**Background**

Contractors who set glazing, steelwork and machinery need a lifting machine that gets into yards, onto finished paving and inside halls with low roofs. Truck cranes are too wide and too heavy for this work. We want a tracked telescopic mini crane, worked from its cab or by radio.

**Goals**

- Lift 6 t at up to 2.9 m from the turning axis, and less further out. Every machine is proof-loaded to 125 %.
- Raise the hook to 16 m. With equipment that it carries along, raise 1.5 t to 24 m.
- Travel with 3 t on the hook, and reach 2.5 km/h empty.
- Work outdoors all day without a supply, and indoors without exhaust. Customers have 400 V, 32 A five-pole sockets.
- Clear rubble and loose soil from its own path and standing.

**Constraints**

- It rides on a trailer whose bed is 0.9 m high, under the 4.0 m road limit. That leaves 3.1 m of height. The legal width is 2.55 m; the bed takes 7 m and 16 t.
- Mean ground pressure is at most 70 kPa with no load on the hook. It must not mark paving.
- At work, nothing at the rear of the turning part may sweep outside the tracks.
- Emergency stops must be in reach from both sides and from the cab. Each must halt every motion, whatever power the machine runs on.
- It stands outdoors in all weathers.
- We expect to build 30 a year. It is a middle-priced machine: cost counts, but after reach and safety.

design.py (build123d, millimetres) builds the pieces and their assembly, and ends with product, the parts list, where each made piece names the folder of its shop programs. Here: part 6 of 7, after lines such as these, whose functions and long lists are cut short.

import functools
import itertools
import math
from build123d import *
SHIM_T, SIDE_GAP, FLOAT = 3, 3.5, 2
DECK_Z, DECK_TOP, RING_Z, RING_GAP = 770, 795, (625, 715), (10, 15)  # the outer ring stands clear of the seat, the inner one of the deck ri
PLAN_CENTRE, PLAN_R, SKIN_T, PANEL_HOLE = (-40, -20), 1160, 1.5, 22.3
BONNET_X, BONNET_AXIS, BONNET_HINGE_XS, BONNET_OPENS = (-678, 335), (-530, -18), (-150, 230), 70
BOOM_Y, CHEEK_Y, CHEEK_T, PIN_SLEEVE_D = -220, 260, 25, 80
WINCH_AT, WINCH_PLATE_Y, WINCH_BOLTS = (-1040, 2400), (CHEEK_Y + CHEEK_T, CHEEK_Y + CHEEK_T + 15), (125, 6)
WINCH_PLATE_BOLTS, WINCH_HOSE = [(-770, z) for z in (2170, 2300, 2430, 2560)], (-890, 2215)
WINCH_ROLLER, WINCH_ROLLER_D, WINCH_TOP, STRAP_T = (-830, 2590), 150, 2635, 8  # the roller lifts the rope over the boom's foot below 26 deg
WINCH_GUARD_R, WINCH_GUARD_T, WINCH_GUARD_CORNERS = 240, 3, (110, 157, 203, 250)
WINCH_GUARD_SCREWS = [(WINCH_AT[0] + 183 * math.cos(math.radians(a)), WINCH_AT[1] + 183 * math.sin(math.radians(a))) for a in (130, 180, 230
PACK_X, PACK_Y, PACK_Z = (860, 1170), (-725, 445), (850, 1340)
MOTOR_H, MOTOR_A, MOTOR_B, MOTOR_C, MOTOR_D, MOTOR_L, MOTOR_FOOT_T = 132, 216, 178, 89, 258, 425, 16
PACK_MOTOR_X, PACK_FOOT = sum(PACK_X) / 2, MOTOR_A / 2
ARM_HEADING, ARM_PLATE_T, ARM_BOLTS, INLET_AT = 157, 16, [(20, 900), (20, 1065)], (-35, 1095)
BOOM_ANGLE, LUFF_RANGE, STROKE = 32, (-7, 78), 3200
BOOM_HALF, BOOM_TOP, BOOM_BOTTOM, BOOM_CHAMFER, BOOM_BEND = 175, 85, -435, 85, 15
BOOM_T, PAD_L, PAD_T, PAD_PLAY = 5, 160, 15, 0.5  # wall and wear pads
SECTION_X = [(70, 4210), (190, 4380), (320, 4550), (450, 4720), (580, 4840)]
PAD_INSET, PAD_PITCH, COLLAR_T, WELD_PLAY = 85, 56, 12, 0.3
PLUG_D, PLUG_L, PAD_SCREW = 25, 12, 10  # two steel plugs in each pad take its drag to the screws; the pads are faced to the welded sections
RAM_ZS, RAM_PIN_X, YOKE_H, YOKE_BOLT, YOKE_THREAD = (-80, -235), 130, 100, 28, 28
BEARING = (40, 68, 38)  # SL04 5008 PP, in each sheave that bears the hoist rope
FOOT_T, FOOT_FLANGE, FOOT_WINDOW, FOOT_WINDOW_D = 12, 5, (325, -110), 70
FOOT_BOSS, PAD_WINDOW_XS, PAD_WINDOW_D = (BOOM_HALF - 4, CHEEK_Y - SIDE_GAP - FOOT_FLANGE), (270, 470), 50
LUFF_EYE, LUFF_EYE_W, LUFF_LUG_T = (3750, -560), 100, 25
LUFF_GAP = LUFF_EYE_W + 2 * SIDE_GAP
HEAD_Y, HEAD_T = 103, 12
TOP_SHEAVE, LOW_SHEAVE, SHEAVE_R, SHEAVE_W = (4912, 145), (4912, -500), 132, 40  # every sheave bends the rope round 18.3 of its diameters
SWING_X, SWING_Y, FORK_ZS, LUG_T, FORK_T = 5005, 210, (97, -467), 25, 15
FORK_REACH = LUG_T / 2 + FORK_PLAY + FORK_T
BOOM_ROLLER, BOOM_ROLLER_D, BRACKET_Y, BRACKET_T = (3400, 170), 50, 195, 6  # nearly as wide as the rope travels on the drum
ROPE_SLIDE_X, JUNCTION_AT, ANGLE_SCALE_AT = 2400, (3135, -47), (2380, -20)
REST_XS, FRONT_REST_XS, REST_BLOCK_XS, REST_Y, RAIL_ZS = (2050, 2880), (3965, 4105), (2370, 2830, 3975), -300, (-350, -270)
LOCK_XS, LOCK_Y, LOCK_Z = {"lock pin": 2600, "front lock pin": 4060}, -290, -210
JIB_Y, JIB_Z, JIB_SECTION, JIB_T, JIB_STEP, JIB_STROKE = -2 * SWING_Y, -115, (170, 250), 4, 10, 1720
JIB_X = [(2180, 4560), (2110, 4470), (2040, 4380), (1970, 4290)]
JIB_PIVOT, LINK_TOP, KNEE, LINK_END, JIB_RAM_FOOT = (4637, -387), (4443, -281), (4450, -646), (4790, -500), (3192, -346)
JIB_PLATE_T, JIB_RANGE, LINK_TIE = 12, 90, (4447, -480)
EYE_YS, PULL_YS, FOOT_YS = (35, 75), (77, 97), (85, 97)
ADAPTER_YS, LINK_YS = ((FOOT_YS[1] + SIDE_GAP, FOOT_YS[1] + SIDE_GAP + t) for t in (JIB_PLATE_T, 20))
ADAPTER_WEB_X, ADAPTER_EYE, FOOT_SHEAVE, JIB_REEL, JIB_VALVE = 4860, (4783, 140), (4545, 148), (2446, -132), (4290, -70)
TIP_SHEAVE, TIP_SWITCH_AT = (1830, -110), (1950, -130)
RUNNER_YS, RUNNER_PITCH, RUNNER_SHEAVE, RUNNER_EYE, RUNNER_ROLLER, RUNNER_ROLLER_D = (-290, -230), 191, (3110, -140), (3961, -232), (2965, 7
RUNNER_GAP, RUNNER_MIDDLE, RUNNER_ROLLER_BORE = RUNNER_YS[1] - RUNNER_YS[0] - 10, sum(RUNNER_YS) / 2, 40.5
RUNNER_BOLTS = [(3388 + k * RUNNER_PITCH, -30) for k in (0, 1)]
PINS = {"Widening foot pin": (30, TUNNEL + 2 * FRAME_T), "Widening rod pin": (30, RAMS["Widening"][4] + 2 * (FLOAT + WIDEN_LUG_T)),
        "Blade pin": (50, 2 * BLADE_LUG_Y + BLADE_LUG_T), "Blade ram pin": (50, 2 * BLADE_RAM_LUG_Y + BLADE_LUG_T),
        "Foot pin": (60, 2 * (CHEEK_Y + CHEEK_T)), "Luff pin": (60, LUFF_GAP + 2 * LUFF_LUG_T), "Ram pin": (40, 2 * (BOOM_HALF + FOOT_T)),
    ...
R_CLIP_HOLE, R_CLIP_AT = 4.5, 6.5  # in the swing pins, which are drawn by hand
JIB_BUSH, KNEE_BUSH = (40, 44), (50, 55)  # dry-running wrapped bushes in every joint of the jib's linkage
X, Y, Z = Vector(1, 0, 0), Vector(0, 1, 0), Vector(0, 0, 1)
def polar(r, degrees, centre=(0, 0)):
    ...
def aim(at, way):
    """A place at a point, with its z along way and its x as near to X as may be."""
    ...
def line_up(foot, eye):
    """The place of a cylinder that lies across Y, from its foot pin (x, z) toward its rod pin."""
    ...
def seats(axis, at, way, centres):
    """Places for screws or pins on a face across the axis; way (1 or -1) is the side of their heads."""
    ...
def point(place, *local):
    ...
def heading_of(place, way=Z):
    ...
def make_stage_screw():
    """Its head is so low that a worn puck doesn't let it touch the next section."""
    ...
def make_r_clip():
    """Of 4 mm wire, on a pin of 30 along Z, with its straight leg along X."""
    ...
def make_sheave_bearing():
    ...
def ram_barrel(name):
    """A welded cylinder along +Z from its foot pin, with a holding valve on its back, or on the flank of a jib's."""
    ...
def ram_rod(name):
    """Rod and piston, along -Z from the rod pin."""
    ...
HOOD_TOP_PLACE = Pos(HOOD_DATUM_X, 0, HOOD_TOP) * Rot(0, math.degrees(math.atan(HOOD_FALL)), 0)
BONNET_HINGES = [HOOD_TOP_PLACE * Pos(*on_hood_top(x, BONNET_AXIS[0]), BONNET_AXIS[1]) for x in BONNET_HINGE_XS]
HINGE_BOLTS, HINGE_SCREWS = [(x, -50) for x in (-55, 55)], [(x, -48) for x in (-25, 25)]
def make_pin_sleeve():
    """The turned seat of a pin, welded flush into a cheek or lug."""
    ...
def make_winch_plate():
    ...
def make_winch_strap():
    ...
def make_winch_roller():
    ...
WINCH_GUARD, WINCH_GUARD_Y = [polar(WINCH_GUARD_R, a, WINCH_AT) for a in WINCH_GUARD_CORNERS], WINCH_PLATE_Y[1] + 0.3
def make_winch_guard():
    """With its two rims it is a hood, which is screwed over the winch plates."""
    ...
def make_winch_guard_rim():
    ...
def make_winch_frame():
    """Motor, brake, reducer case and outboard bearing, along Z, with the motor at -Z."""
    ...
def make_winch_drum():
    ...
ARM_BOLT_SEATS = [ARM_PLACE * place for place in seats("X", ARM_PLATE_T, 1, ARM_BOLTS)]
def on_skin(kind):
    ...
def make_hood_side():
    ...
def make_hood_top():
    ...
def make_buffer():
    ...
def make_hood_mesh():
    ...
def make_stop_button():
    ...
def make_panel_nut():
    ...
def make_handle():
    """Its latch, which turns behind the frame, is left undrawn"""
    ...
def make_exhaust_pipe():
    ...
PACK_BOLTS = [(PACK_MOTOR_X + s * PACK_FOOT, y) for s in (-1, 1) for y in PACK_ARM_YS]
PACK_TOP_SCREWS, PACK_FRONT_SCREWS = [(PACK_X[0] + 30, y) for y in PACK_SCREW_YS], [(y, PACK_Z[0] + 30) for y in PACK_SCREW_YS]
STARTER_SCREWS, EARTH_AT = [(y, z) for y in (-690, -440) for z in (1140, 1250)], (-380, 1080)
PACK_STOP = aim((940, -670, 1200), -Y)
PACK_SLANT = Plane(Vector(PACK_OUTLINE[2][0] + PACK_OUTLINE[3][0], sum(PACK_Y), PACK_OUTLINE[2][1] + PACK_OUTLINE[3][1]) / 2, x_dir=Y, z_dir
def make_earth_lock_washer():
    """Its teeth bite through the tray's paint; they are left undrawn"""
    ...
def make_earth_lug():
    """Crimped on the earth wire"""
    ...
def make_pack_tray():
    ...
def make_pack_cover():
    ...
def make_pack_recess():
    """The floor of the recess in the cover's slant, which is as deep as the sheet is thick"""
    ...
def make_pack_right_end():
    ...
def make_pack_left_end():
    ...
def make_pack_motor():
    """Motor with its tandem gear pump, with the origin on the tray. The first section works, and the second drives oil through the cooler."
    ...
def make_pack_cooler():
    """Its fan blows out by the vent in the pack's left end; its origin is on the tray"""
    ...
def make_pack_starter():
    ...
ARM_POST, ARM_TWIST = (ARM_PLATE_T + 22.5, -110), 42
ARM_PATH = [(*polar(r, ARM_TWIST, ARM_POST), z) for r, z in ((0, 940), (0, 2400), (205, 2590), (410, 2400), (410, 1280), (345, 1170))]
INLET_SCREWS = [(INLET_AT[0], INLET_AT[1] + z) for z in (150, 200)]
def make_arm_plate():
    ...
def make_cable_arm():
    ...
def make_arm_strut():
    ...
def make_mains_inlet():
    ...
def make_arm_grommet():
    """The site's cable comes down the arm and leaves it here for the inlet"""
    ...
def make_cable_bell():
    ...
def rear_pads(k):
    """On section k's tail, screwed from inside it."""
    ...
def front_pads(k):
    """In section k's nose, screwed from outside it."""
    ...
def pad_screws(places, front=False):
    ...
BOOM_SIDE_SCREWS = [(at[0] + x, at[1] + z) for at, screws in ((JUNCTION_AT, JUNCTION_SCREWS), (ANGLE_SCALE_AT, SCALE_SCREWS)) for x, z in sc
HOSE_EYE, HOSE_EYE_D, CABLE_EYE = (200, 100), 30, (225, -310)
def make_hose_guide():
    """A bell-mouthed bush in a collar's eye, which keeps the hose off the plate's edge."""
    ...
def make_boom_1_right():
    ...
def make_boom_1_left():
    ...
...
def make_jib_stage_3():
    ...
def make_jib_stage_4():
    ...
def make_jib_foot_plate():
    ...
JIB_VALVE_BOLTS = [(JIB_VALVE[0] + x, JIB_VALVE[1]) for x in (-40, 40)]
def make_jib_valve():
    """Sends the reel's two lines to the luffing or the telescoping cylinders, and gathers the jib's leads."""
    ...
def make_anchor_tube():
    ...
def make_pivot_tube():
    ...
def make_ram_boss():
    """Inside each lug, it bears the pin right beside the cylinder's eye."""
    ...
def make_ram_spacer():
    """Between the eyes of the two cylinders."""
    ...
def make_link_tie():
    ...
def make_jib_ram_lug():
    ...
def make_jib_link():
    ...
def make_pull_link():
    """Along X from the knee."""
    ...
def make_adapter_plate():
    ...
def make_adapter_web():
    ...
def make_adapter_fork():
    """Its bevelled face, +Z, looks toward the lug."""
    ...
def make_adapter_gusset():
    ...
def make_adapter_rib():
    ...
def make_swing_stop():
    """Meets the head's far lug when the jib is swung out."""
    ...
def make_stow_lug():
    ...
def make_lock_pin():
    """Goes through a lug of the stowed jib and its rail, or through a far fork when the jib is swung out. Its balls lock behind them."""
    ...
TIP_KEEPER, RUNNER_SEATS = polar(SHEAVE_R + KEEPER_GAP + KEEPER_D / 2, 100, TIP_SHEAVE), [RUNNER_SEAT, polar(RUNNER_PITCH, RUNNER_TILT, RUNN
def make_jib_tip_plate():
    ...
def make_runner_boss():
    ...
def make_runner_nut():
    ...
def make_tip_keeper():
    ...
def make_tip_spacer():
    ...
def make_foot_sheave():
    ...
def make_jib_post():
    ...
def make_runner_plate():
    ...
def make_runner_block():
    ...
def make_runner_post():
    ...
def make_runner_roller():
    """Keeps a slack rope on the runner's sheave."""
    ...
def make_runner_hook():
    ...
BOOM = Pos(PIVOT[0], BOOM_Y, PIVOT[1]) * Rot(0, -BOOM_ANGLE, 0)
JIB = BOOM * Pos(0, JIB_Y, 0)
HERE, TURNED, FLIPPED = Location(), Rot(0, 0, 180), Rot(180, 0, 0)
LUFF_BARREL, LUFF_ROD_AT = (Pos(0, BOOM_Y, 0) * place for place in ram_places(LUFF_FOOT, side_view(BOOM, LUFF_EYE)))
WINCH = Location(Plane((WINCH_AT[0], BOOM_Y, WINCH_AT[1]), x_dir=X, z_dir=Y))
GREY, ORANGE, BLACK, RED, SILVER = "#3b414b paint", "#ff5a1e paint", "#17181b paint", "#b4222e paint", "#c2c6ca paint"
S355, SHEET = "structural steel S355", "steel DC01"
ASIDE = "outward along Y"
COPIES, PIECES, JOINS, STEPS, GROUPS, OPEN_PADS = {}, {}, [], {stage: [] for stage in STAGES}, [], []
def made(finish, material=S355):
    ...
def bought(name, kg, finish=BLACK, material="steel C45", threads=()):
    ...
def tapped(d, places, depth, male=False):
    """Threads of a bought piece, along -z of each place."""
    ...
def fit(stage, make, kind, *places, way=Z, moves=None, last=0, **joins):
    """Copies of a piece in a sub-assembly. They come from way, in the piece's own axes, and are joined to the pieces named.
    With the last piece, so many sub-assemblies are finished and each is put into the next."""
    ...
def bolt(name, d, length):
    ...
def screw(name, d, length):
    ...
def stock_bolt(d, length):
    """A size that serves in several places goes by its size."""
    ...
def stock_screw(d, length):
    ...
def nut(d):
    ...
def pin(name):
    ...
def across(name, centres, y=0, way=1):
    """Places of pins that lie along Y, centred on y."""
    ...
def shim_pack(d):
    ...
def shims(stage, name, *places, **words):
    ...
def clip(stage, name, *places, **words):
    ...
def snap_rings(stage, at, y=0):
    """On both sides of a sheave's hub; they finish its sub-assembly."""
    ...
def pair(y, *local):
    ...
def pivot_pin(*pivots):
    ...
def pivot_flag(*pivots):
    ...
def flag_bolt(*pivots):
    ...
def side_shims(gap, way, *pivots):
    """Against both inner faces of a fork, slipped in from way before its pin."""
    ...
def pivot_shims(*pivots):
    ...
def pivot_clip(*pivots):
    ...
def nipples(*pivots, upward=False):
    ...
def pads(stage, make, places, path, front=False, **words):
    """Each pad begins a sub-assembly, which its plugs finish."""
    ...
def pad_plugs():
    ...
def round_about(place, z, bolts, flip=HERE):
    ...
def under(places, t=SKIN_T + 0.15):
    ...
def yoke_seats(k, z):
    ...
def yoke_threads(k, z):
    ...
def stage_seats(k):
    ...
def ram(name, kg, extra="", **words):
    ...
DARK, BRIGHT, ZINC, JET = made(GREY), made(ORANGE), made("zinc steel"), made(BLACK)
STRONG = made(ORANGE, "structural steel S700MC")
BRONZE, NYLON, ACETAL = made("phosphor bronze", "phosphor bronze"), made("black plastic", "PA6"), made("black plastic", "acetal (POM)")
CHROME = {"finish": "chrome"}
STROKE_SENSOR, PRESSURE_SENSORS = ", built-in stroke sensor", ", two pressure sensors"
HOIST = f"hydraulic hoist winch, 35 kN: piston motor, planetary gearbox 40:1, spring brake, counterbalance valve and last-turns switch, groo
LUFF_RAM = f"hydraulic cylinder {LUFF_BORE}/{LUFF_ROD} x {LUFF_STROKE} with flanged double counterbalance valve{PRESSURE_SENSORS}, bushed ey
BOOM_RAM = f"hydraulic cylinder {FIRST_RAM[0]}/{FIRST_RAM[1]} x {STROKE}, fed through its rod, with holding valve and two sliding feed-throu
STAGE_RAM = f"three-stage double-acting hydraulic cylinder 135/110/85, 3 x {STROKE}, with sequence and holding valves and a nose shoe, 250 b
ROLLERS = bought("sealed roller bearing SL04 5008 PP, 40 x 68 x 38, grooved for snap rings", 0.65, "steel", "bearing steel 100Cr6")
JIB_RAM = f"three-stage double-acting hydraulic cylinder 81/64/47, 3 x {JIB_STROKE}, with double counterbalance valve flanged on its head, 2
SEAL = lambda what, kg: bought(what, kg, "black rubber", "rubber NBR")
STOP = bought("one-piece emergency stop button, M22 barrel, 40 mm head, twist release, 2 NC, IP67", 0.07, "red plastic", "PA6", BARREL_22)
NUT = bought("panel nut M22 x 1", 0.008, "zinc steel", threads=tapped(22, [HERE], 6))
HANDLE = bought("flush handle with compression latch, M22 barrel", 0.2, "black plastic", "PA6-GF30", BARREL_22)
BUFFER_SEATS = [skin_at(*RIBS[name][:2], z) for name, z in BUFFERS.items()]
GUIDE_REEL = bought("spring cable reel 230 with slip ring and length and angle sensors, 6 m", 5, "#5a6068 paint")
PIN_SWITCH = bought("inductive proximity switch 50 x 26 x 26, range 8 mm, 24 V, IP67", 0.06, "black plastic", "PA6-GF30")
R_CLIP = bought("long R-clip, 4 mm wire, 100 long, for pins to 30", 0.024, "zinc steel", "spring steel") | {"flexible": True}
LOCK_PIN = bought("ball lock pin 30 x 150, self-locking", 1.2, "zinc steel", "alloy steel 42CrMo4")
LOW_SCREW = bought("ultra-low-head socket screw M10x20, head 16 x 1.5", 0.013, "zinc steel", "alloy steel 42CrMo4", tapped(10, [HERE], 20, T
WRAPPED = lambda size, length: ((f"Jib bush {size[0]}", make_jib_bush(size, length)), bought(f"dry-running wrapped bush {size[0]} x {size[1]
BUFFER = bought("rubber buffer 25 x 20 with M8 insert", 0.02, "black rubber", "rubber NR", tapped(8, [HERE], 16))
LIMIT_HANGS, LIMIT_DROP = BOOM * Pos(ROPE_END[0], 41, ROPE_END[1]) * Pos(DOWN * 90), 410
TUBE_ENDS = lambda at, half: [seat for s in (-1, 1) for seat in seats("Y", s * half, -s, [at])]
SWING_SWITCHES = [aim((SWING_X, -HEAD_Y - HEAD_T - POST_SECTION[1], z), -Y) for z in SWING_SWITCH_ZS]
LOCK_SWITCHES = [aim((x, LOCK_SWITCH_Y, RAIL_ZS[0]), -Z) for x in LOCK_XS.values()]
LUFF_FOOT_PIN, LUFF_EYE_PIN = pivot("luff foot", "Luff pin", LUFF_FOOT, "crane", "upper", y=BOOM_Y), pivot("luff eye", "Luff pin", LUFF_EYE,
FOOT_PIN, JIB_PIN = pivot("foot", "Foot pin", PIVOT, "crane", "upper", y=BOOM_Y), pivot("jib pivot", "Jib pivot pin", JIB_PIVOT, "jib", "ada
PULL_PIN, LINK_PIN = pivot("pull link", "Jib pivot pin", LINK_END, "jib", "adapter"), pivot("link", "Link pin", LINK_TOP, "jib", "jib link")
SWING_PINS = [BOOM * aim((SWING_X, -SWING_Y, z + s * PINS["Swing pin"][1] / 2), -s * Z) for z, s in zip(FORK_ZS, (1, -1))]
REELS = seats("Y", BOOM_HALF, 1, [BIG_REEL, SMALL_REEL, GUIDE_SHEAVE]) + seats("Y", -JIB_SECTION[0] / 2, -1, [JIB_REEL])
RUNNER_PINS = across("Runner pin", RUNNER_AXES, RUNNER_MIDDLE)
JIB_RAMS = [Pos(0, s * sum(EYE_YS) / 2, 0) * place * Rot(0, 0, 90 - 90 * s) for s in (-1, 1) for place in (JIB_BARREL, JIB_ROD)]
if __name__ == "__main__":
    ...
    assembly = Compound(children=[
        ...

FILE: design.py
        *fit("bonnet", make_hood_side, made(ORANGE, SHEET)),  # Hood side
        *fit("bonnet", make_hood_top, made(ORANGE, SHEET), HOOD_TOP_PLACE, way=-Z * 60, weld="Hood side"),  # Hood top
        *fit("bonnet", make_hood_mesh, made(BLACK, SHEET), HOOD_TOP_PLACE, weld="Hood top"),  # Hood mesh
        *fit("bonnet", make_buffer, BUFFER, *under(BUFFER_SEATS, SKIN_T + 0.1), way=-Z),  # Buffer
        *fit("bonnet", *screw("Cover screw", 8, 16), *BUFFER_SEATS),  # Cover screw
        *fit("bonnet", make_handle, HANDLE, on_skin("handle")[0] * Rot(0, 0, 90)),  # Handle
        *fit("bonnet", make_panel_nut, NUT, *under(on_skin("handle")[:1]), way=-Z, last=1),  # Panel nut
        *fit("crane", *stock_screw(6, 16), *(hinge * seat for hinge in BONNET_HINGES for seat in seats("Z", -BONNET_AXIS[1], 1, HINGE_SCREWS)), moves="bonnet"),  # Screw M6x16
        *fit("crane", make_exhaust_pipe, made(BLACK, "stainless steel 304"), way=Z * 260, moves="upper", clamp="Exhaust clamp"),  # Exhaust pipe
        *fit("cable arm", make_arm_plate, JET),  # Arm plate
        *fit("cable arm", make_cable_arm, JET, way=X, weld="Arm plate"),  # Cable arm
        *fit("cable arm", make_arm_strut, made(SILVER), way=[-Z * 40, Vector(*polar(100, ARM_TWIST - 90))], weld="Cable arm"),  # Arm strut
        *fit("cable arm", make_cable_bell, NYLON, aim(ARM_PATH[-1], Vector(ARM_PATH[-1]) - Vector(ARM_PATH[-2])), press="Cable arm"),  # Cable bell
        *fit("cable arm", make_arm_grommet, SEAL("rubber grommet for tube 45 x 3", 0.025), Pos(*ARM_PATH[0]), way=-Z, press="Cable arm"),  # Arm grommet
        *fit("cable arm", make_mains_inlet, bought("mains inlet 400 V 32 A, 5 poles, IP67, IEC 60309", 0.9, "#d8d8d8 plastic", "PA6", tapped(8, seats("X", -48, -1, [(0, z - INLET_AT[1]) for _, z in INLET_SCREWS]), 32)), Pos(ARM_PLATE_T + 48, *INLET_AT), way=X),  # Mains inlet
        *fit("cable arm", *stock_screw(8, 45), *seats("X", 0, -1, INLET_SCREWS), last=1),  # Screw M8x45
        *fit("crane", *stock_bolt(12, 40), *ARM_BOLT_SEATS, moves="upper"),  # Bolt M12x40

        *fit("crane", make_pack_tray, DARK, moves="upper"),  # Pack tray
        *fit("crane", make_pack_motor, bought("three-phase motor 400 V 11 kW, IEC 132M B34, with tandem gear pump 16 + 11 cm3, load-sensing unloader, relief and check valve", 92, "#5a6068 paint", "aluminium A380"), Pos(PACK_MOTOR_X, 0, PACK_Z[0] + 4), way=[Z * 50, X * 400], moves="upper"),  # Pack motor
        *fit("crane", make_pack_cooler, bought("air-blast oil cooler 260 x 260, 0.1 kW/K, with fan 400 V 90 W and bypass valve", 9, material="aluminium 6061-T6"), Pos(PACK_MOTOR_X, 0, PACK_Z[0] + 4), way=[Z * 50, X * 400], moves="upper"),  # Pack cooler
        *fit("crane", *bolt("Pack bolt", 10, 90), *seats("Z", DECK_TOP, -1, PACK_BOLTS), moves="upper"),  # Pack bolt
        *fit("crane", *nut(10), *seats("Z", PACK_Z[0] + 4 + MOTOR_FOOT_T, 1, PACK_BOLTS), way=Z * 18, moves="upper"),  # Nut 10
        *fit("crane", make_pack_starter, bought("soft starter 400 V 32 A with main switch, fuses, 30 mA RCD, motor protection, contactor and 24 V charger", 6, SILVER, threads=tapped(22, [PACK_STOP], 20)), way=X, moves="upper"),  # Pack starter
        *fit("crane", make_stop_button, STOP, PACK_STOP, way=Z * 60, moves="upper"),  # Stop button
        *fit("crane", *stock_screw(4, 8), *seats("X", PACK_X[0] + 8, 1, STARTER_SCREWS), moves="upper"),  # Screw M4x8
        *fit("crane", make_earth_lock_washer, bought("toothed lock washer 4.3, DIN 6798", 0.0003, "zinc steel"), Pos(PACK_X[0] + 4, *EARTH_AT), way=X, moves="upper"),  # Earth lock washer
        *fit("crane", make_earth_lug, bought("ring lug M4 for 6 mm2, DIN 46234", 0.002, "zinc steel", "copper"), Pos(PACK_X[0] + 5, *EARTH_AT), way=X, moves="upper"),  # Earth lug
        *fit("crane", *screw("Earth screw", 4, 6), *seats("X", PACK_X[0] + 6, 1, [EARTH_AT]), moves="upper"),  # Earth screw
        *fit("pack cover", make_pack_cover, BRIGHT),  # Pack cover
        *fit("pack cover", make_pack_recess, BRIGHT, PACK_SLANT.location, way=-Z, weld="Pack cover"),  # Pack recess
        *fit("pack cover", make_pack_right_end, BRIGHT, Pos(0, PACK_Y[0] + 1, 0), way=-Y, weld="Pack cover"),  # Pack right end
        *fit("pack cover", make_pack_left_end, BRIGHT, Pos(0, PACK_Y[1] - 1, 0), way=Y, weld="Pack cover", last=1),  # Pack left end
        *fit("crane", *stock_screw(4, 8), *seats("Z", PACK_Z[1], 1, PACK_TOP_SCREWS), *seats("X", PACK_X[1], 1, PACK_FRONT_SCREWS), moves="upper"),  # Screw M4x8

        *fit("winch", make_winch_frame, bought(HOIST, 75, threads=tapped(16, round_about(HERE, WINCH_PLATE_Y[0], WINCH_BOLTS) + round_about(HERE, -WINCH_PLATE_Y[0], WINCH_BOLTS, FLIPPED), 40)), WINCH),  # Winch frame
        *fit("winch", make_winch_drum, bought(HOIST, 145, "blackened steel"), WINCH, moves="drum"),  # Winch drum
        *fit("winch", make_winch_plate, DARK, *pair(sum(WINCH_PLATE_Y) / 2, 0, BOOM_Y, 0), way=ASIDE),  # Winch plate
        *fit("winch", *stock_bolt(16, 50), *round_about(WINCH, WINCH_PLATE_Y[1], WINCH_BOLTS), *round_about(WINCH, -WINCH_PLATE_Y[1], WINCH_BOLTS, FLIPPED), last=1),  # Bolt M16x50
        *fit("winch guard", make_winch_guard, made(SILVER), Pos(0, BOOM_Y, 0)),  # Winch guard
        *fit("winch guard", make_winch_guard_rim, made(SILVER), *pair(WINCH_GUARD_Y + WINCH_GUARD_T / 2, 0, BOOM_Y, 0), way=ASIDE, weld="Winch guard", last=1),  # Winch guard rim
        *fit("crane", *screw("Cover screw", 8, 16), *(seat for s in (-1, 1) for seat in seats("Y", BOOM_Y + s * (WINCH_GUARD_Y + WINCH_GUARD_T), s, WINCH_GUARD_SCREWS)), moves="upper"),  # Cover screw
        *fit("crane", make_winch_strap, made(SILVER), *pair(WINCH_PLATE_Y[1] + STRAP_T / 2, 0, BOOM_Y, 0), way=ASIDE, moves="upper"),  # Winch strap
        *fit("crane", *stock_bolt(20, 45), *(seat for s in (-1, 1) for seat in seats("Y", BOOM_Y + s * (WINCH_PLATE_Y[1] + STRAP_T), s, WINCH_PLATE_BOLTS)), moves="upper"),  # Bolt M20x45

        *fit("crane", make_luff_barrel, bought(LUFF_RAM, 114), LUFF_BARREL, moves="luff barrel"),  # Luff barrel
        *fit("crane", make_luff_rod, bought(LUFF_RAM, 156, "chrome", threads=tapped(10, seats("X", GUARD_XS[0], 1, GUARD_BOLTS), 30)), LUFF_ROD_AT, moves="luff rod"),  # Luff rod
        *side_shims(LUFF_GAP, -Z, LUFF_FOOT_PIN),  # Shim pack 60
        *pivot_pin(LUFF_FOOT_PIN),  # Luff pin
        *pivot_flag(LUFF_FOOT_PIN),  # Flag 60
        *flag_bolt(LUFF_FOOT_PIN),  # Flag bolt 12
        *pivot_shims(LUFF_FOOT_PIN),  # Shim pack 60
        *pivot_clip(LUFF_FOOT_PIN),  # Circlip 60
        *nipples(LUFF_FOOT_PIN),  # Grease nipple
        *fit("crane", make_guard_spacer, ZINC, LUFF_ROD_AT, way=X * 60, moves="luff rod"),  # Guard spacer
        *fit("crane", make_rod_guard, made("zinc steel", "galvanised steel DX51D"), LUFF_ROD_AT, way=X * 60, moves="luff rod"),  # Rod guard
        *fit("crane", *stock_bolt(10, 35), *(LUFF_ROD_AT * seat for seat in seats("X", GUARD_XS[2], 1, GUARD_BOLTS)), moves="luff rod"),  # Bolt M10x35

        *fit("boom 1", make_boom_1_right, STRONG),  # Boom 1 right
        *fit("boom 1", make_boom_1_left, STRONG, way=Y, weld="Boom 1 right"),  # Boom 1 left
        *fit("boom 1", make_boom_band, BRIGHT, Pos(SECTION_X[0][1] - PAD_INSET - COLLAR_T / 2, 0, 0), way=X * 120, weld="Boom 1 right, Boom 1 left"),  # Boom band
        *fit("boom 1", make_collar_1, BRIGHT, Pos(SECTION_X[0][1] - COLLAR_T, 0, 0), way=X, weld="Boom 1 right, Boom 1 left"),  # Collar 1
        *fit("boom 1", make_hose_guide, made(SILVER), aim((SECTION_X[0][1] - COLLAR_T, *HOSE_EYE), X), weld="Collar 1"),  # Hose guide
        *fit("boom 1", make_foot_plate, BRIGHT, *pair(BOOM_HALF + FOOT_T / 2), way=ASIDE, weld="Boom 1 right, Boom 1 left"),  # Foot plate
        *fit("boom 1", make_foot_boss, BRIGHT, *(aim((0, s * FOOT_BOSS[0], 0), s * Y) for s in (-1, 1)), weld="Foot plate"),  # Foot boss
        *fit("boom 1", make_foot_tie, BRIGHT, way=-Z, weld="Foot plate, Foot boss"),  # Foot tie
        *fit("boom 1", make_luff_saddle, BRIGHT, way=-Z, weld="Boom 1 right, Boom 1 left"),  # Luff saddle
        *fit("boom 1", make_luff_lug, BRIGHT, *pair((LUFF_GAP + LUFF_LUG_T) / 2), way=-Z, weld="Luff saddle"),  # Luff lug
        *fit("boom 1", make_pin_sleeve, DARK, *(seat for s in (-1, 1) for seat in seats("Y", s * LUFF_GAP / 2, s, [LUFF_EYE])), weld="Luff lug"),  # Pin sleeve
        *fit("boom 1", make_rope_guide, made(SILVER), weld="Boom 1 right, Boom 1 left"),  # Rope guide
        *fit("boom 1", make_rope_slide, made(SILVER), Pos(ROPE_SLIDE_X, 0, 0), weld="Boom 1 right, Boom 1 left"),  # Rope slide
        *fit("boom 1", make_roller_bracket, BRIGHT, Pos(BOOM_ROLLER[0], 0, 0), weld="Boom 1 right, Boom 1 left"),  # Roller bracket
        *fit("boom 1", make_reel_boss, BRIGHT, *REELS[:3], weld="Boom 1 left"),  # Reel boss
        *fit("boom 1", make_rest_arm, JET, *(Pos(x, 0, 0) for x in REST_XS + FRONT_REST_XS), way=-Y, weld="Boom 1 right"),  # Rest arm
        *fit("boom 1", make_rest_rail, JET, way=-Y, weld="Rest arm"),  # Rest rail
        *fit("boom 1", make_front_rail, JET, way=-Y, weld="Rest arm"),  # Front rail
        *fit("boom 1", make_rest_block, JET, *(Pos(x, 0, 0) for x in REST_BLOCK_XS), weld="Rest rail, Front rail"),  # Rest block
        *fit("boom 1", make_foot_bush, BRONZE, *(aim((0, s * FOOT_BOSS[1], 0), -s * Y) for s in (-1, 1)), way=-Z, press="Foot boss"),  # Foot bush
        *fit("boom 1", make_boom_roller, ACETAL, *seats("Y", 0, 1, [BOOM_ROLLER]), way=X),  # Boom roller
        *fit("boom 1", *pin("Boom roller pin"), *across("Boom roller pin", [BOOM_ROLLER]), way=-Z),  # Boom roller pin
        *shims("boom 1", "Boom roller pin", *across("Boom roller pin", [BOOM_ROLLER])),  # Shim pack 20
        *clip("boom 1", "Boom roller pin", *across("Boom roller pin", [BOOM_ROLLER])),  # Circlip 20
        *fit("boom 1", make_pin_switch, PIN_SWITCH, *LOCK_SWITCHES),  # Pin switch
        *fit("boom 1", *screw("Switch screw", 4, 16), *(place * Pos(x, y, 10) for place in LOCK_SWITCHES for x, y in SWITCH_SCREWS)),  # Switch screw
        *fit("boom 1", make_junction_box, bought("junction box 84 x 64 x 45, IP67, with glands", 0.25, SILVER, "aluminium A380"), Pos(JUNCTION_AT[0], BOOM_HALF, JUNCTION_AT[1]), way=Y),  # Junction box
        *fit("boom 1", make_angle_scale, bought("pendulum boom angle indicator, 190 radius", 0.3, "#f2cf1d paint", "aluminium 6061-T6"), Pos(ANGLE_SCALE_AT[0], BOOM_HALF, ANGLE_SCALE_AT[1]), way=Y),  # Angle scale
        *fit("boom 1", *stock_screw(4, 8), *seats("Y", BOOM_HALF + 3, 1, BOOM_SIDE_SCREWS)),  # Screw M4x8
        *fit("boom 1", make_hose_reel, bought("spring hose reel 570, twin hose, 17 m", 38), REELS[0] * Pos(0, 0, 45)),  # Hose reel
        *fit("boom 1", make_cable_reel, bought("cable reel 430 with slip ring and twin length and angle sensors, 17 m", 17), REELS[1] * Pos(0, 0, 45)),  # Cable reel
        *fit("boom 1", make_guide_reel, GUIDE_REEL, REELS[2] * Pos(0, 0, 45)),  # Guide reel
        *fit("boom 1", *stock_bolt(16, 50), *(place * Pos(0, 0, 65) for place in REELS[:3])),  # Bolt M16x50
        *fit("boom 1", make_reel_guard, BRIGHT, way=Y, weld="Boom 1 left"),  # Reel guard
        *pads("boom 1", make_wear_pad_2, front_pads(0), [X * (PAD_L + 30)], True),  # Wear pad 2
        *pad_plugs(),  # Pad plug
        *fit("boom 1", *stock_screw(PAD_SCREW, 16), *pad_screws(front_pads(0), True)),  # Screw M10x16
        *fit("boom 2", make_boom_2_right, STRONG),  # Boom 2 right
        *fit("boom 2", make_boom_2_left, STRONG, way=Y, weld="Boom 2 right"),  # Boom 2 left
        *fit("boom 2", make_collar_2, BRIGHT, Pos(SECTION_X[1][1] - COLLAR_T, 0, 0), way=X, weld="Boom 2 right, Boom 2 left"),  # Collar 2
        *fit("boom 2", make_hose_guide, made(SILVER), aim((SECTION_X[1][1] - COLLAR_T, *HOSE_EYE), X), weld="Collar 2"),  # Hose guide
        *pads("boom 2", make_wear_pad_3, front_pads(1), [X * (PAD_L + 30)], True),  # Wear pad 3
        *pad_plugs(),  # Pad plug
        *fit("boom 2", *stock_screw(PAD_SCREW, 16), *pad_screws(front_pads(1), True)),  # Screw M10x16
        *fit("boom 3", make_boom_3_right, STRONG),  # Boom 3 right
        *fit("boom 3", make_boom_3_left, STRONG, way=Y, weld="Boom 3 right"),  # Boom 3 left
        *fit("boom 3", make_collar_3, BRIGHT, Pos(SECTION_X[2][1] - COLLAR_T, 0, 0), way=X, weld="Boom 3 right, Boom 3 left"),  # Collar 3
        *fit("boom 3", make_hose_guide, made(SILVER), aim((SECTION_X[2][1] - COLLAR_T, *HOSE_EYE), X), weld="Collar 3"),  # Hose guide
        *pads("boom 3", make_wear_pad_4, front_pads(2), [X * (PAD_L + 30)], True),  # Wear pad 4
        *pad_plugs(),  # Pad plug
        *fit("boom 3", *stock_screw(PAD_SCREW, 16), *pad_screws(front_pads(2), True)),  # Screw M10x16
        *fit("boom 4", make_boom_4_right, STRONG),  # Boom 4 right
        *fit("boom 4", make_boom_4_left, STRONG, way=Y, weld="Boom 4 right"),  # Boom 4 left
        *fit("boom 4", make_collar_4, BRIGHT, Pos(SECTION_X[3][1] - COLLAR_T, 0, 0), way=X, weld="Boom 4 right, Boom 4 left"),  # Collar 4
        *fit("boom 4", make_hose_guide, made(SILVER), aim((SECTION_X[3][1] - COLLAR_T, *HOSE_EYE), X), weld="Collar 4"),  # Hose guide
        *pads("boom 4", make_wear_pad_5, front_pads(3), [X * (PAD_L + 30)], True),  # Wear pad 5
        *pad_plugs(),  # Pad plug
        *fit("boom 4", *stock_screw(PAD_SCREW, 16), *pad_screws(front_pads(3), True)),  # Screw M10x16
        *fit("boom 5", make_boom_5_right, STRONG),  # Boom 5 right
        *fit("boom 5", make_boom_5_left, STRONG, way=Y, weld="Boom 5 right"),  # Boom 5 left
        *fit("boom 5", make_head_filler, BRIGHT, *pair(HEAD_Y - 5), way=ASIDE, weld="Boom 5 right, Boom 5 left"),  # Head filler
        *fit("boom 5", make_head_web, BRIGHT, way=X, weld="Boom 5 right, Boom 5 left"),  # Head web
        *fit("boom 5", make_head_plate, BRIGHT, *pair(HEAD_Y + HEAD_T / 2), way=ASIDE, weld="Head filler, Head web"),  # Head plate
        *fit("boom 5", make_head_lug, BRIGHT, *(turn * Pos(0, SWING_Y, z) for z in FORK_ZS for turn in (Pos(SWING_X, 0, 0), Pos(SWING_X, 0, 0) * TURNED)), way=Y, weld="Head plate"),  # Head lug
        *fit("boom 5", make_head_post, BRIGHT, *(Pos(SWING_X, 0, 0) * turn * Pos(0, HEAD_Y + HEAD_T, 0) for turn in (HERE, TURNED)), way=Y, weld="Head plate, Head lug"),  # Head post
        *fit("top sheave", make_head_sheave, NYLON, *seats("Y", 0, 1, [TOP_SHEAVE])),  # Head sheave
        *fit("top sheave", make_sheave_bearing, ROLLERS, *seats("Y", 0, 1, [TOP_SHEAVE]), press="Head sheave"),  # Sheave bearing
        *snap_rings("top sheave", TOP_SHEAVE),  # Circlip 68
        *fit("low sheave", make_head_sheave, NYLON, *seats("Y", 0, 1, [LOW_SHEAVE])),  # Head sheave
        *fit("low sheave", make_sheave_bearing, ROLLERS, *seats("Y", 0, 1, [LOW_SHEAVE]), press="Head sheave"),  # Sheave bearing
        *snap_rings("low sheave", LOW_SHEAVE),  # Circlip 68
        *fit("boom 5", make_rope_thimble, ZINC, *seats("Y", 0, 1, [DEAD_END]), way=-X),  # Rope thimble
        *fit("boom 5", make_head_spacer, ZINC, *(seat for s in (-1, 1) for seat in seats("Y", s * (BEARING[2] + 0.5) / 2, s, HEAD_PINS[:2])), way=X),  # Head spacer
        *fit("boom 5", make_head_spacer, ZINC, *(seat for s in (-1, 1) for seat in seats("Y", s * (BEARING[2] + 0.5) / 2, s, [DEAD_END])), way=-X),  # Head spacer
        *fit("boom 5", *pin("Head pin"), *across("Head pin", HEAD_PINS), way=-Z),  # Head pin
        *shims("boom 5", "Head pin", *across("Head pin", HEAD_PINS)),  # Shim pack 40
        *clip("boom 5", "Head pin", *across("Head pin", HEAD_PINS)),  # Circlip 40
        *fit("boom 5", make_head_keeper, ACETAL, *seats("Y", 0, 1, HEAD_KEEPERS), way=X),  # Head keeper
        *fit("boom 5", *pin("Head keeper pin"), *across("Head keeper pin", HEAD_KEEPERS), way=-Z),  # Head keeper pin
        *shims("boom 5", "Head keeper pin", *across("Head keeper pin", HEAD_KEEPERS)),  # Shim pack 20
        *clip("boom 5", "Head keeper pin", *across("Head keeper pin", HEAD_KEEPERS)),  # Circlip 20
        *fit("boom 5", make_pin_switch, PIN_SWITCH, *SWING_SWITCHES),  # Pin switch
        *fit("boom 5", *screw("Switch screw", 4, 16), *(place * Pos(x, y, 10) for place in SWING_SWITCHES for x, y in SWITCH_SCREWS)),  # Switch screw
        *fit("boom 5", make_jib_coupling, bought("flat-face multi-coupling, two lines and 7 poles, 250 bar", 1.6, "zinc steel"), *seats("Y", -HEAD_Y - HEAD_T, -1, [SWITCH_AT])),  # Jib coupling
        *fit("boom 5", make_limit_switch, bought("hoist limit switch, 2 NC, worked by a hanging weight", 0.4, "black plastic", "PA6-GF30"), *seats("Y", HEAD_Y + HEAD_T, 1, [SWITCH_AT])),  # Limit switch
        *fit("boom 5", *stock_bolt(8, 55), *(seat for s in (-1, 1) for seat in seats("Y", s * (HEAD_Y + HEAD_T + 45), s, [SWITCH_AT])), last=1),  # Bolt M8x55
        *pads("boom 4", make_wear_pad_5, rear_pads(4), [-X * 700], moves="boom 5"),  # Wear pad 5
        *pad_plugs(),  # Pad plug
        *fit("boom 4", *stock_screw(PAD_SCREW, 16), *pad_screws(rear_pads(4)), way=[Z * 90, -X * 700], moves="boom 5", last=1),  # Screw M10x16
        *pads("boom 3", make_wear_pad_4, rear_pads(3), [-X * 700], moves="boom 4"),  # Wear pad 4
        *pad_plugs(),  # Pad plug
        *fit("boom 3", *stock_screw(PAD_SCREW, 16), *pad_screws(rear_pads(3)), way=[Z * 25, -X * 700], moves="boom 4"),  # Screw M10x16
        *fit("boom 3", make_boom_stage_1, bought(STAGE_RAM, 124, "chrome", threads=yoke_threads(1, RAM_ZS[1])), way=-X * 3900, moves="boom 2"),  # Boom stage 1
        *fit("boom 3", make_boom_stage_2, bought(STAGE_RAM, 56, "chrome", threads=yoke_threads(2, RAM_ZS[1])), moves="boom 3"),  # Boom stage 2
        *fit("boom 3", make_boom_stage_3, bought(STAGE_RAM, 74, "chrome", threads=yoke_threads(3, RAM_ZS[1])), moves="boom 4"),  # Boom stage 3
        *fit("boom 3", make_boom_stage_4, bought(STAGE_RAM, 102, BLACK, threads=yoke_threads(4, RAM_ZS[1])), moves="boom 5"),  # Boom stage 4
        *(shape for k in (4, 3) for shape in fit("boom 3", *bolt("Yoke bolt", 20, 30), *yoke_seats(k, RAM_ZS[1]), way=Z * 100, moves=f"boom {k + 1}")),  # Yoke bolt
        *fit("boom 3", *bolt("Yoke bolt", 20, 30), *yoke_seats(2, RAM_ZS[1]), last=1),  # Yoke bolt
        *pads("boom 2", make_wear_pad_3, rear_pads(2), [-X * 700], moves="boom 3"),  # Wear pad 3
        *pad_plugs(),  # Pad plug
        *fit("boom 2", *stock_screw(PAD_SCREW, 16), *pad_screws(rear_pads(2)), way=[Z * 25, -X * 700], moves="boom 3"),  # Screw M10x16
        *fit("boom 2", make_first_ram_barrel, bought(BOOM_RAM, 82, threads=yoke_threads(1, RAM_ZS[0])), way=-X),  # First ram barrel
        *fit("boom 2", make_first_ram_rod, bought(BOOM_RAM, 76, "chrome"), moves="boom 1"),  # First ram rod
        *fit("boom 2", *bolt("Yoke bolt", 20, 30), *yoke_seats(1, RAM_ZS[0]), *yoke_seats(1, RAM_ZS[1]), last=1),  # Yoke bolt
        *pads("boom 1", make_wear_pad_2, rear_pads(1), [-X * 700], moves="boom 2"),  # Wear pad 2
        *pad_plugs(),  # Pad plug
        *fit("boom 1", *stock_screw(PAD_SCREW, 16), *pad_screws(rear_pads(1)), way=[Z * 25, -X * 700], moves="boom 2"),  # Screw M10x16
        *fit("boom 1", *pin("Ram pin"), *across("Ram pin", [(RAM_PIN_X, RAM_ZS[0])]), way=-Z),  # Ram pin
        *shims("boom 1", "Ram pin", *across("Ram pin", [(RAM_PIN_X, RAM_ZS[0])])),  # Shim pack 40
        *clip("boom 1", "Ram pin", *across("Ram pin", [(RAM_PIN_X, RAM_ZS[0])])),  # Circlip 40
        *fit("boom 1", make_hook_keeper, ZINC, *pair(LUFF_GAP / 2 + LUFF_LUG_T + 4), way=ASIDE),  # Hook keeper
        *fit("boom 1", *bolt("Unit bolt", 12, 30), *(seat for s in (-1, 1) for seat in seats("Y", s * (LUFF_GAP / 2 + LUFF_LUG_T + 8), s, KEEPER_BOLTS)), last=1),  # Unit bolt
        *side_shims(2 * CHEEK_Y, Z, FOOT_PIN),  # Shim pack 60
        *pivot_pin(FOOT_PIN),  # Foot pin
        *pivot_flag(FOOT_PIN),  # Flag 60
        *flag_bolt(FOOT_PIN),  # Flag bolt 12
        *pivot_shims(FOOT_PIN),  # Shim pack 60
        *pivot_clip(FOOT_PIN),  # Circlip 60
        *nipples(FOOT_PIN, upward=True),  # Grease nipple
        *side_shims(LUFF_GAP, heading_of(BOOM, X), LUFF_EYE_PIN),  # Shim pack 60
        *pivot_pin(LUFF_EYE_PIN),  # Luff pin
        *pivot_flag(LUFF_EYE_PIN),  # Flag 60
        *flag_bolt(LUFF_EYE_PIN),  # Flag bolt 12
        *pivot_shims(LUFF_EYE_PIN),  # Shim pack 60
        *pivot_clip(LUFF_EYE_PIN),  # Circlip 60
        *nipples(LUFF_EYE_PIN),  # Grease nipple
        *fit("crane", make_winch_roller, bought("rope roller 150 x 510, polyamide on steel, with sealed roller bearings for a 40 mm axle", 17, "black plastic"), *seats("Y", BOOM_Y, 1, [WINCH_ROLLER]), way=-Y * 200, moves="upper"),  # Winch roller
        *fit("crane", *pin("Winch roller pin"), *across("Winch roller pin", [WINCH_ROLLER], BOOM_Y), way=-Z, moves="upper"),  # Winch roller pin
        *shims("crane", "Winch roller pin", *across("Winch roller pin", [WINCH_ROLLER], BOOM_Y), moves="upper"),  # Shim pack 40
        *clip("crane", "Winch roller pin", *across("Winch roller pin", [WINCH_ROLLER], BOOM_Y), moves="upper"),  # Circlip 40

        *fit("jib", make_jib_1_lower, BRIGHT),  # Jib 1 lower
        *fit("jib", make_jib_1_upper, BRIGHT, weld="Jib 1 lower"),  # Jib 1 upper
        *fit("jib", make_jib_collar_1, BRIGHT, Pos(JIB_X[0][0], 0, 0), way=-X, weld="Jib 1 lower, Jib 1 upper"),  # Jib collar 1
        *fit("jib", make_jib_foot_plate, BRIGHT, *pair(sum(FOOT_YS) / 2), way=ASIDE, weld="Jib 1 lower, Jib 1 upper"),  # Jib foot plate
        *fit("jib", make_jib_ram_lug, BRIGHT, *pair(sum(FOOT_YS) / 2), way=ASIDE, weld="Jib 1 lower, Jib 1 upper"),  # Jib ram lug
        *fit("jib", make_ram_boss, BRIGHT, *pair((FOOT_YS[0] + PULL_YS[0]) / 2), way=-Z, weld="Jib ram lug"),  # Ram boss
        *fit("jib", make_pivot_tube, BRIGHT, *seats("Y", 0, 1, [JIB_PIVOT, LINK_TOP]), weld="Jib foot plate"),  # Pivot tube
        *fit("jib", make_jib_post, JET, way=-Z, weld="Jib 1 lower"),  # Jib post
        *fit("jib", make_stow_lug, BRIGHT, *(Pos(x, 0, LOCK_Z) for x in LOCK_XS.values()), way=Y, weld="Jib 1 lower, Jib 1 upper"),  # Stow lug
        *fit("jib", make_reel_boss, BRIGHT, REELS[3], weld="Jib 1 lower, Jib 1 upper"),  # Reel boss
        *fit("jib", make_runner_post, BRIGHT, *seats("Y", -JIB_SECTION[0] / 2, -1, RUNNER_BOLTS), weld="Jib 1 lower, Jib 1 upper"),  # Runner post
        *fit("jib", *WRAPPED(JIB_BUSH, 40), *TUBE_ENDS(JIB_PIVOT, FOOT_YS[1]), *TUBE_ENDS(LINK_TOP, FOOT_YS[1]), way=-Z, press="Pivot tube"),  # Jib bush 40
        *fit("jib", make_jib_puck, NYLON, *jib_pucks(0), press="Jib 1 lower, Jib 1 upper"),  # Jib puck
        *fit("jib", make_jib_pad, NYLON, *nose_pads(0), way=-Z * 20, press="Jib puck"),  # Jib pad
        *fit("jib 2", make_jib_2_lower, BRIGHT),  # Jib 2 lower
        *fit("jib 2", make_jib_2_upper, BRIGHT, weld="Jib 2 lower"),  # Jib 2 upper
        *fit("jib 2", make_jib_collar_2, BRIGHT, Pos(JIB_X[1][0], 0, 0), way=-X, weld="Jib 2 lower, Jib 2 upper"),  # Jib collar 2
        *fit("jib 2", make_jib_puck, NYLON, *jib_pucks(1), press="Jib 2 lower, Jib 2 upper"),  # Jib puck
        *fit("jib 2", make_jib_pad, NYLON, *tail_pads(1), press="Jib puck"),  # Jib pad
        *fit("jib 2", make_jib_pad, NYLON, *nose_pads(1), way=-Z * 20, press="Jib puck"),  # Jib pad
        *fit("jib 3", make_jib_3_lower, BRIGHT),  # Jib 3 lower
        *fit("jib 3", make_jib_3_upper, BRIGHT, weld="Jib 3 lower"),  # Jib 3 upper
        *fit("jib 3", make_jib_collar_3, BRIGHT, Pos(JIB_X[2][0], 0, 0), way=-X, weld="Jib 3 lower, Jib 3 upper"),  # Jib collar 3
        *fit("jib 3", make_jib_puck, NYLON, *jib_pucks(2), press="Jib 3 lower, Jib 3 upper"),  # Jib puck
        *fit("jib 3", make_jib_pad, NYLON, *tail_pads(2), press="Jib puck"),  # Jib pad
        *fit("jib 3", make_jib_pad, NYLON, *nose_pads(2), way=-Z * 20, press="Jib puck"),  # Jib pad
        *fit("jib 4", make_jib_4_lower, BRIGHT),  # Jib 4 lower
        *fit("jib 4", make_jib_4_upper, BRIGHT, weld="Jib 4 lower"),  # Jib 4 upper
        *fit("jib 4", make_jib_tip_plate, BRIGHT, *pair(jib_size(3)[0] / 2 + 5), way=ASIDE, weld="Jib 4 lower, Jib 4 upper"),  # Jib tip plate
        *fit("jib 4", make_runner_boss, BRIGHT, *seats("Y", -jib_size(3)[0] / 2, 1, RUNNER_SEATS), weld="Jib tip plate"),  # Runner boss
        *fit("jib 4", make_runner_nut, BRIGHT, *seats("Y", jib_size(3)[0] / 2, -1, RUNNER_SEATS), weld="Jib tip plate"),  # Runner nut
        *fit("tip sheave", make_head_sheave, NYLON, *seats("Y", 0, 1, [TIP_SHEAVE])),  # Head sheave
        *fit("tip sheave", make_sheave_bearing, ROLLERS, *seats("Y", 0, 1, [TIP_SHEAVE]), press="Head sheave"),  # Sheave bearing
        *snap_rings("tip sheave", TIP_SHEAVE),  # Circlip 68
        *fit("jib 4", make_tip_spacer, ZINC, *(seat for s in (-1, 1) for seat in seats("Y", s * (BEARING[2] + 0.5) / 2, s, [TIP_SHEAVE])), way=-X),  # Tip spacer
        *fit("jib 4", *pin("Tip pin"), *across("Tip pin", [TIP_SHEAVE]), way=-Z),  # Tip pin
        *shims("jib 4", "Tip pin", *across("Tip pin", [TIP_SHEAVE])),  # Shim pack 40
        *clip("jib 4", "Tip pin", *across("Tip pin", [TIP_SHEAVE])),  # Circlip 40
        *fit("jib 4", make_tip_keeper, NYLON, *seats("Y", 0, 1, [TIP_KEEPER]), way=-X),  # Tip keeper
        *fit("jib 4", *pin("Tip keeper pin"), *across("Tip keeper pin", [TIP_KEEPER]), way=-Z),  # Tip keeper pin
        *shims("jib 4", "Tip keeper pin", *across("Tip keeper pin", [TIP_KEEPER])),  # Shim pack 20
        *clip("jib 4", "Tip keeper pin", *across("Tip keeper pin", [TIP_KEEPER])),  # Circlip 20
        *fit("jib 4", make_limit_switch, PIECES["Limit switch"], *seats("Y", -jib_size(3)[0] / 2 - 10, -1, [TIP_SWITCH_AT])),  # Limit switch
        *fit("jib 4", *stock_bolt(8, 55), *seats("Y", -jib_size(3)[0] / 2 - 55, -1, [TIP_SWITCH_AT])),  # Bolt M8x55
        *fit("jib 4", make_jib_puck, NYLON, *jib_pucks(3), press="Jib 4 lower, Jib 4 upper"),  # Jib puck
        *fit("jib 4", make_jib_pad, NYLON, *tail_pads(3), press="Jib puck", last=3),  # Jib pad
        *fit("jib", make_jib_stage_1, bought(JIB_RAM, 22, "chrome", threads=tapped(10, under(stage_seats(0), JIB_T + 0.1), 22)), way=X),  # Jib stage 1
        *fit("jib", make_jib_stage_2, bought(JIB_RAM, 15, "chrome", threads=tapped(10, under(stage_seats(1), JIB_T + 0.1), 22)), moves="jib 2"),  # Jib stage 2
        *fit("jib", make_jib_stage_3, bought(JIB_RAM, 19, "chrome", threads=tapped(10, under(stage_seats(2), JIB_T + 0.1), 22)), moves="jib 3"),  # Jib stage 3
        *fit("jib", make_jib_stage_4, bought(JIB_RAM, 26, threads=tapped(10, under(stage_seats(3), JIB_T + 0.1), 22)), moves="jib 4"),  # Jib stage 4
        *(shape for k in range(4) for shape in fit("jib", make_stage_screw, LOW_SCREW, *stage_seats(k), way=Z * 70, moves=f"jib {k + 1}")),  # Stage screw
        *fit("jib", make_foot_sheave, ACETAL, *seats("Y", 0, 1, [FOOT_SHEAVE]), way=X),  # Foot sheave
        *fit("jib", *pin("Roller pin"), *across("Roller pin", [FOOT_SHEAVE]), way=-Z),  # Roller pin
        *shims("jib", "Roller pin", *across("Roller pin", [FOOT_SHEAVE])),  # Shim pack 30
        *clip("jib", "Roller pin", *across("Roller pin", [FOOT_SHEAVE])),  # Circlip 30
        *fit("adapter", make_adapter_web, BRIGHT),  # Adapter web
        *fit("adapter", make_adapter_plate, BRIGHT, *pair(sum(ADAPTER_YS) / 2), way=-X, weld="Adapter web"),  # Adapter plate
        *fit("adapter", make_swing_stop, BRIGHT, *(Pos(0, 0, z) for z in FORK_ZS), way=X, weld="Adapter web"),  # Swing stop
        *fit("adapter", make_adapter_fork, BRIGHT, *(Pos(0, 0, z) * turn * Pos(0, 0, FORK_T / 2 - FORK_REACH) for z in FORK_ZS for turn in (HERE, FLIPPED)), way=X, weld="Adapter web"),  # Adapter fork
        *fit("adapter", make_adapter_rib, BRIGHT, *pair(100), way=X, weld="Adapter web, Adapter fork"),  # Adapter rib
        *fit("adapter", make_adapter_gusset, BRIGHT, *(Pos(0, 0, z) * turn * side for z, turn in zip(FORK_ZS, (FLIPPED, HERE)) for side in pair(160, 0, 0, FORK_REACH)), way=X, weld="Adapter web, Adapter fork", last=1),  # Adapter gusset
        *side_shims(2 * ADAPTER_YS[0], heading_of(JIB, -Z), JIB_PIN),  # Shim pack 40
        *pivot_pin(JIB_PIN),  # Jib pivot pin
        *pivot_flag(JIB_PIN),  # Flag 40
        *flag_bolt(JIB_PIN),  # Flag bolt 10
        *pivot_shims(JIB_PIN),  # Shim pack 40
        *pivot_clip(JIB_PIN),  # Circlip 40
        *fit("pull link", make_anchor_tube, JET, *seats("Y", 0, 1, [LINK_END])),  # Anchor tube
        *fit("pull link", make_pull_link, JET, *(side * line_up(KNEE, LINK_END) * Rot(0, -90, 0) for side in pair(sum(PULL_YS) / 2)), way=ASIDE, weld="Anchor tube"),  # Pull link
        *fit("pull link", *WRAPPED(JIB_BUSH, 40), *TUBE_ENDS(LINK_END, PULL_YS[1]), way=-Z, press="Anchor tube"),  # Jib bush 40
        *fit("pull link", *WRAPPED(KNEE_BUSH, 20), *TUBE_ENDS(KNEE, PULL_YS[1]), way=-Z, press="Pull link", last=1),  # Jib bush 50
        *side_shims(2 * ADAPTER_YS[0], heading_of(JIB, -Z), PULL_PIN),  # Shim pack 40
        *pivot_pin(PULL_PIN),  # Jib pivot pin
        *pivot_flag(PULL_PIN),  # Flag 40
        *flag_bolt(PULL_PIN),  # Flag bolt 10
        *pivot_shims(PULL_PIN),  # Shim pack 40
        *pivot_clip(PULL_PIN),  # Circlip 40
        *fit("jib link", make_link_tie, JET, *seats("Y", 0, 1, [LINK_TIE])),  # Link tie
        *fit("jib link", make_jib_link, JET, *pair(sum(LINK_YS) / 2), way=ASIDE, weld="Link tie"),  # Jib link
        *fit("jib link", *WRAPPED(KNEE_BUSH, 20), *TUBE_ENDS(KNEE, LINK_YS[1]), way=-Z, press="Jib link", last=1),  # Jib bush 50
        *side_shims(2 * LINK_YS[0], heading_of(JIB, -X), LINK_PIN),  # Shim pack 40
        *pivot_pin(LINK_PIN),  # Link pin
        *pivot_flag(LINK_PIN),  # Flag 40
        *flag_bolt(LINK_PIN),  # Flag bolt 10
        *pivot_shims(LINK_PIN),  # Shim pack 40
        *pivot_clip(LINK_PIN),  # Circlip 40
        *fit("jib", ("Jib barrel", ram_barrel("Jib")), ram("Jib", 21, STROKE_SENSOR + PRESSURE_SENSORS), JIB_RAMS[0], way=-X * 200, moves="jib barrels"),  # Jib barrel
        *fit("jib", ("Jib rod", ram_rod("Jib")), ram("Jib", 7, STROKE_SENSOR + PRESSURE_SENSORS) | CHROME, JIB_RAMS[1], moves="jib rods"),  # Jib rod
        *fit("jib", ("Jib barrel", ram_barrel("Jib")), ram("Jib", 21, STROKE_SENSOR + PRESSURE_SENSORS), JIB_RAMS[2], way=X * 200, moves="jib barrels"),  # Jib barrel
        *fit("jib", ("Jib rod", ram_rod("Jib")), ram("Jib", 7, STROKE_SENSOR + PRESSURE_SENSORS) | CHROME, JIB_RAMS[3], moves="jib rods"),  # Jib rod
        *fit("jib", make_ram_spacer, ZINC, *seats("Y", 0.5 - EYE_YS[0], 1, [JIB_RAM_FOOT]), way=Y * 120),  # Ram spacer
        *fit("jib", make_ram_spacer, ZINC, *seats("Y", 0.5 - EYE_YS[0], 1, [KNEE]), way=Y * 120, moves="jib link"),  # Ram spacer
        *fit("jib", *pin("Jib ram pin"), *across("Jib ram pin", [JIB_RAM_FOOT]), way=-Z),  # Jib ram pin
        *shims("jib", "Jib ram pin", *across("Jib ram pin", [JIB_RAM_FOOT])),  # Shim pack 50
        *clip("jib", "Jib ram pin", *across("Jib ram pin", [JIB_RAM_FOOT])),  # Circlip 50
        *fit("jib", *shim_pack(50), *(Location(Plane((KNEE[0], y, KNEE[1]), x_dir=-Z, z_dir=Y)) for y in (-LINK_YS[0], LINK_YS[0] - SHIM_T)), way=X, moves="jib link"),  # Shim pack 50
        *fit("jib", *pin("Knee pin"), *across("Knee pin", [KNEE]), way=-Z, moves="jib link"),  # Knee pin
        *shims("jib", "Knee pin", *across("Knee pin", [KNEE]), moves="jib link"),  # Shim pack 50
        *clip("jib", "Knee pin", *across("Knee pin", [KNEE]), moves="jib link"),  # Circlip 50
        *fit("jib", make_jib_valve, bought("6/2 selector valve 24 V, 250 bar, with junction box", 3.2), *seats("Y", -FOOT_YS[1], -1, [JIB_VALVE])),  # Jib valve
        *fit("jib", *stock_bolt(8, 55), *seats("Y", -FOOT_YS[1] - 45, -1, JIB_VALVE_BOLTS)),  # Bolt M8x55
        *fit("jib", make_guide_reel, GUIDE_REEL, REELS[3] * Pos(0, 0, 45)),  # Guide reel
        *fit("jib", *stock_bolt(16, 50), REELS[3] * Pos(0, 0, 65)),  # Bolt M16x50
        *fit("runner", make_runner_block, BRIGHT),  # Runner block
        *fit("runner", make_runner_plate, BRIGHT, *(Pos(0, y, 0) for y in RUNNER_YS[:1]), way=-Y, weld="Runner block"),  # Runner plate
        *fit("runner", make_runner_plate, BRIGHT, *(Pos(0, y, 0) for y in RUNNER_YS[1:]), way=Y, weld="Runner block"),  # Runner plate
        *fit("runner sheave", make_head_sheave, NYLON, *seats("Y", 0, 1, [RUNNER_SHEAVE])),  # Head sheave
        *fit("runner sheave", make_sheave_bearing, ROLLERS, *seats("Y", 0, 1, [RUNNER_SHEAVE]), press="Head sheave"),  # Sheave bearing
        *snap_rings("runner sheave", RUNNER_SHEAVE),  # Circlip 68

        *fit("runner", *shim_pack(40), *(seat for s in (-1, 1) for k in (0, 1) for seat in seats("Y", RUNNER_MIDDLE + s * (BEARING[2] / 2 + k * SHIM_T), s, [RUNNER_SHEAVE])), way=-X * 200),  # Shim pack 40
        *fit("runner", make_runner_roller, NYLON, *seats("Y", RUNNER_MIDDLE, 1, [RUNNER_ROLLER]), way=-X),  # Runner roller
        *fit("runner", make_runner_hook, bought("eye hook with latch, 1.5 t", 3, RED), Pos(RUNNER_EYE[0], RUNNER_MIDDLE, RUNNER_EYE[1]) * Rot(0, BOOM_ANGLE, 0), way=-Z),  # Runner hook
        *fit("runner", *pin("Runner pin"), *RUNNER_PINS, way=-Z),  # Runner pin
        *shims("runner", "Runner pin", *RUNNER_PINS),  # Shim pack 40
        *clip("runner", "Runner pin", *RUNNER_PINS, last=1),  # Circlip 40
        *fit("jib", *stock_bolt(20, 130), *seats("Y", RUNNER_YS[0] - 5, -1, RUNNER_BOLTS), last=1),  # Bolt M20x130
        *fit("crane", *pin("Swing pin"), *SWING_PINS, way=-Z, moves="boom 5"),  # Swing pin
        *fit("crane", make_r_clip, R_CLIP, *(place * Pos(0, 0, PINS["Swing pin"][1] + R_CLIP_AT) * Rot(turn, 0, 0) for place, turn in zip(SWING_PINS, (0, 180))), way=-X * 70, moves="boom 5"),  # R clip
        *(shape for name, x in LOCK_XS.items() for shape in fit("crane", make_lock_pin, LOCK_PIN, BOOM * Pos(x, LOCK_Y, LOCK_Z + 7.5) * FLIPPED, way=-Z, moves=name)),  # Lock pin
        *fit("crane", make_limit_weight, bought("split pull weight for a hoist limit switch, with its chain", 1.5, "zinc steel"), Pos(LIMIT_HANGS.position - Z * LIMIT_DROP), way=-X, moves="limit weight"),  # Limit weight

        *fit("hook", make_hook_cheek, made(RED), pair(HOOK_Y + 12.5)[0]),  # Hook cheek
        *fit("hook", make_hook_spacer, ZINC, *seats("Y", 0, 1, HOOK_BOLTS)),  # Hook spacer
        *fit("hook", make_tip_keeper, NYLON, *seats("Y", 0, 1, BLOCK_KEEPERS)),  # Tip keeper
        *fit("hook sheave", make_hook_sheave, NYLON, aim((0, 0, 0), Y)),  # Hook sheave
        *fit("hook sheave", make_sheave_bearing, ROLLERS, *(aim((0, s * HOOK_BEARING_Y, 0), s * Y) for s in (-1, 1)), press="Hook sheave"),  # Sheave bearing
        *snap_rings("hook sheave", (0, 0), HOOK_BEARING_Y),  # Circlip 68
        *fit("hook", make_hook, bought("forged swivel hook 2.5 with latch, thrust bearing and crosshead, 6.3 t", 14, GREY), way=Y),  # Hook
        *fit("hook", make_hook_cheek, made(RED), pair(HOOK_Y + 12.5)[1] * TURNED, way=-Y),  # Hook cheek
        *fit("hook", *stock_bolt(16, 50), *(seat for s in (-1, 1) for seat in seats("Y", s * (HOOK_Y + 25), s, HOOK_BOLTS))),  # Bolt M16x50
        *fit("hook", *pin("Hook pin"), *across("Hook pin", [(0, 0), (0, HOOK_CROSSHEAD_Z)]), way=-Z),  # Hook pin
        *shims("hook", "Hook pin", *across("Hook pin", [(0, 0), (0, HOOK_CROSSHEAD_Z)])),  # Shim pack 40
        *clip("hook", "Hook pin", *across("Hook pin", [(0, 0), (0, HOOK_CROSSHEAD_Z)]), last=1),  # Circlip 40
    ])

    def joint(name, kind, on, moves, frame, at, axis, span=None, **words):
        return {"name": name, "type": kind, "on": on, "moves": moves, "at": point(frame, *at), "axis": heading_of(frame, axis), **({"range": span} if span else {}), **words}

    def in_plane(at):
        return at[0], 0, at[1]

    def stops(name, span, between):
        return [{"joint": name, "at": at, "between": between} for at in span]

    def drive(name, fixed, moving, rated, speed, k=1, **words):
        return {"joint": name, "by": [f"{fixed}-{k}", f"{moving}-{k}"], "rated": round(rated), "peak": round(1.12 * rated), "speed": speed, "brake": True, **words}

    def thrust(bore):
        """Newtons at 250 bar."""
        return 25 * math.pi * bore ** 2 / 4

    LUFF_SPAN = [angle - BOOM_ANGLE for angle in LUFF_RANGE]
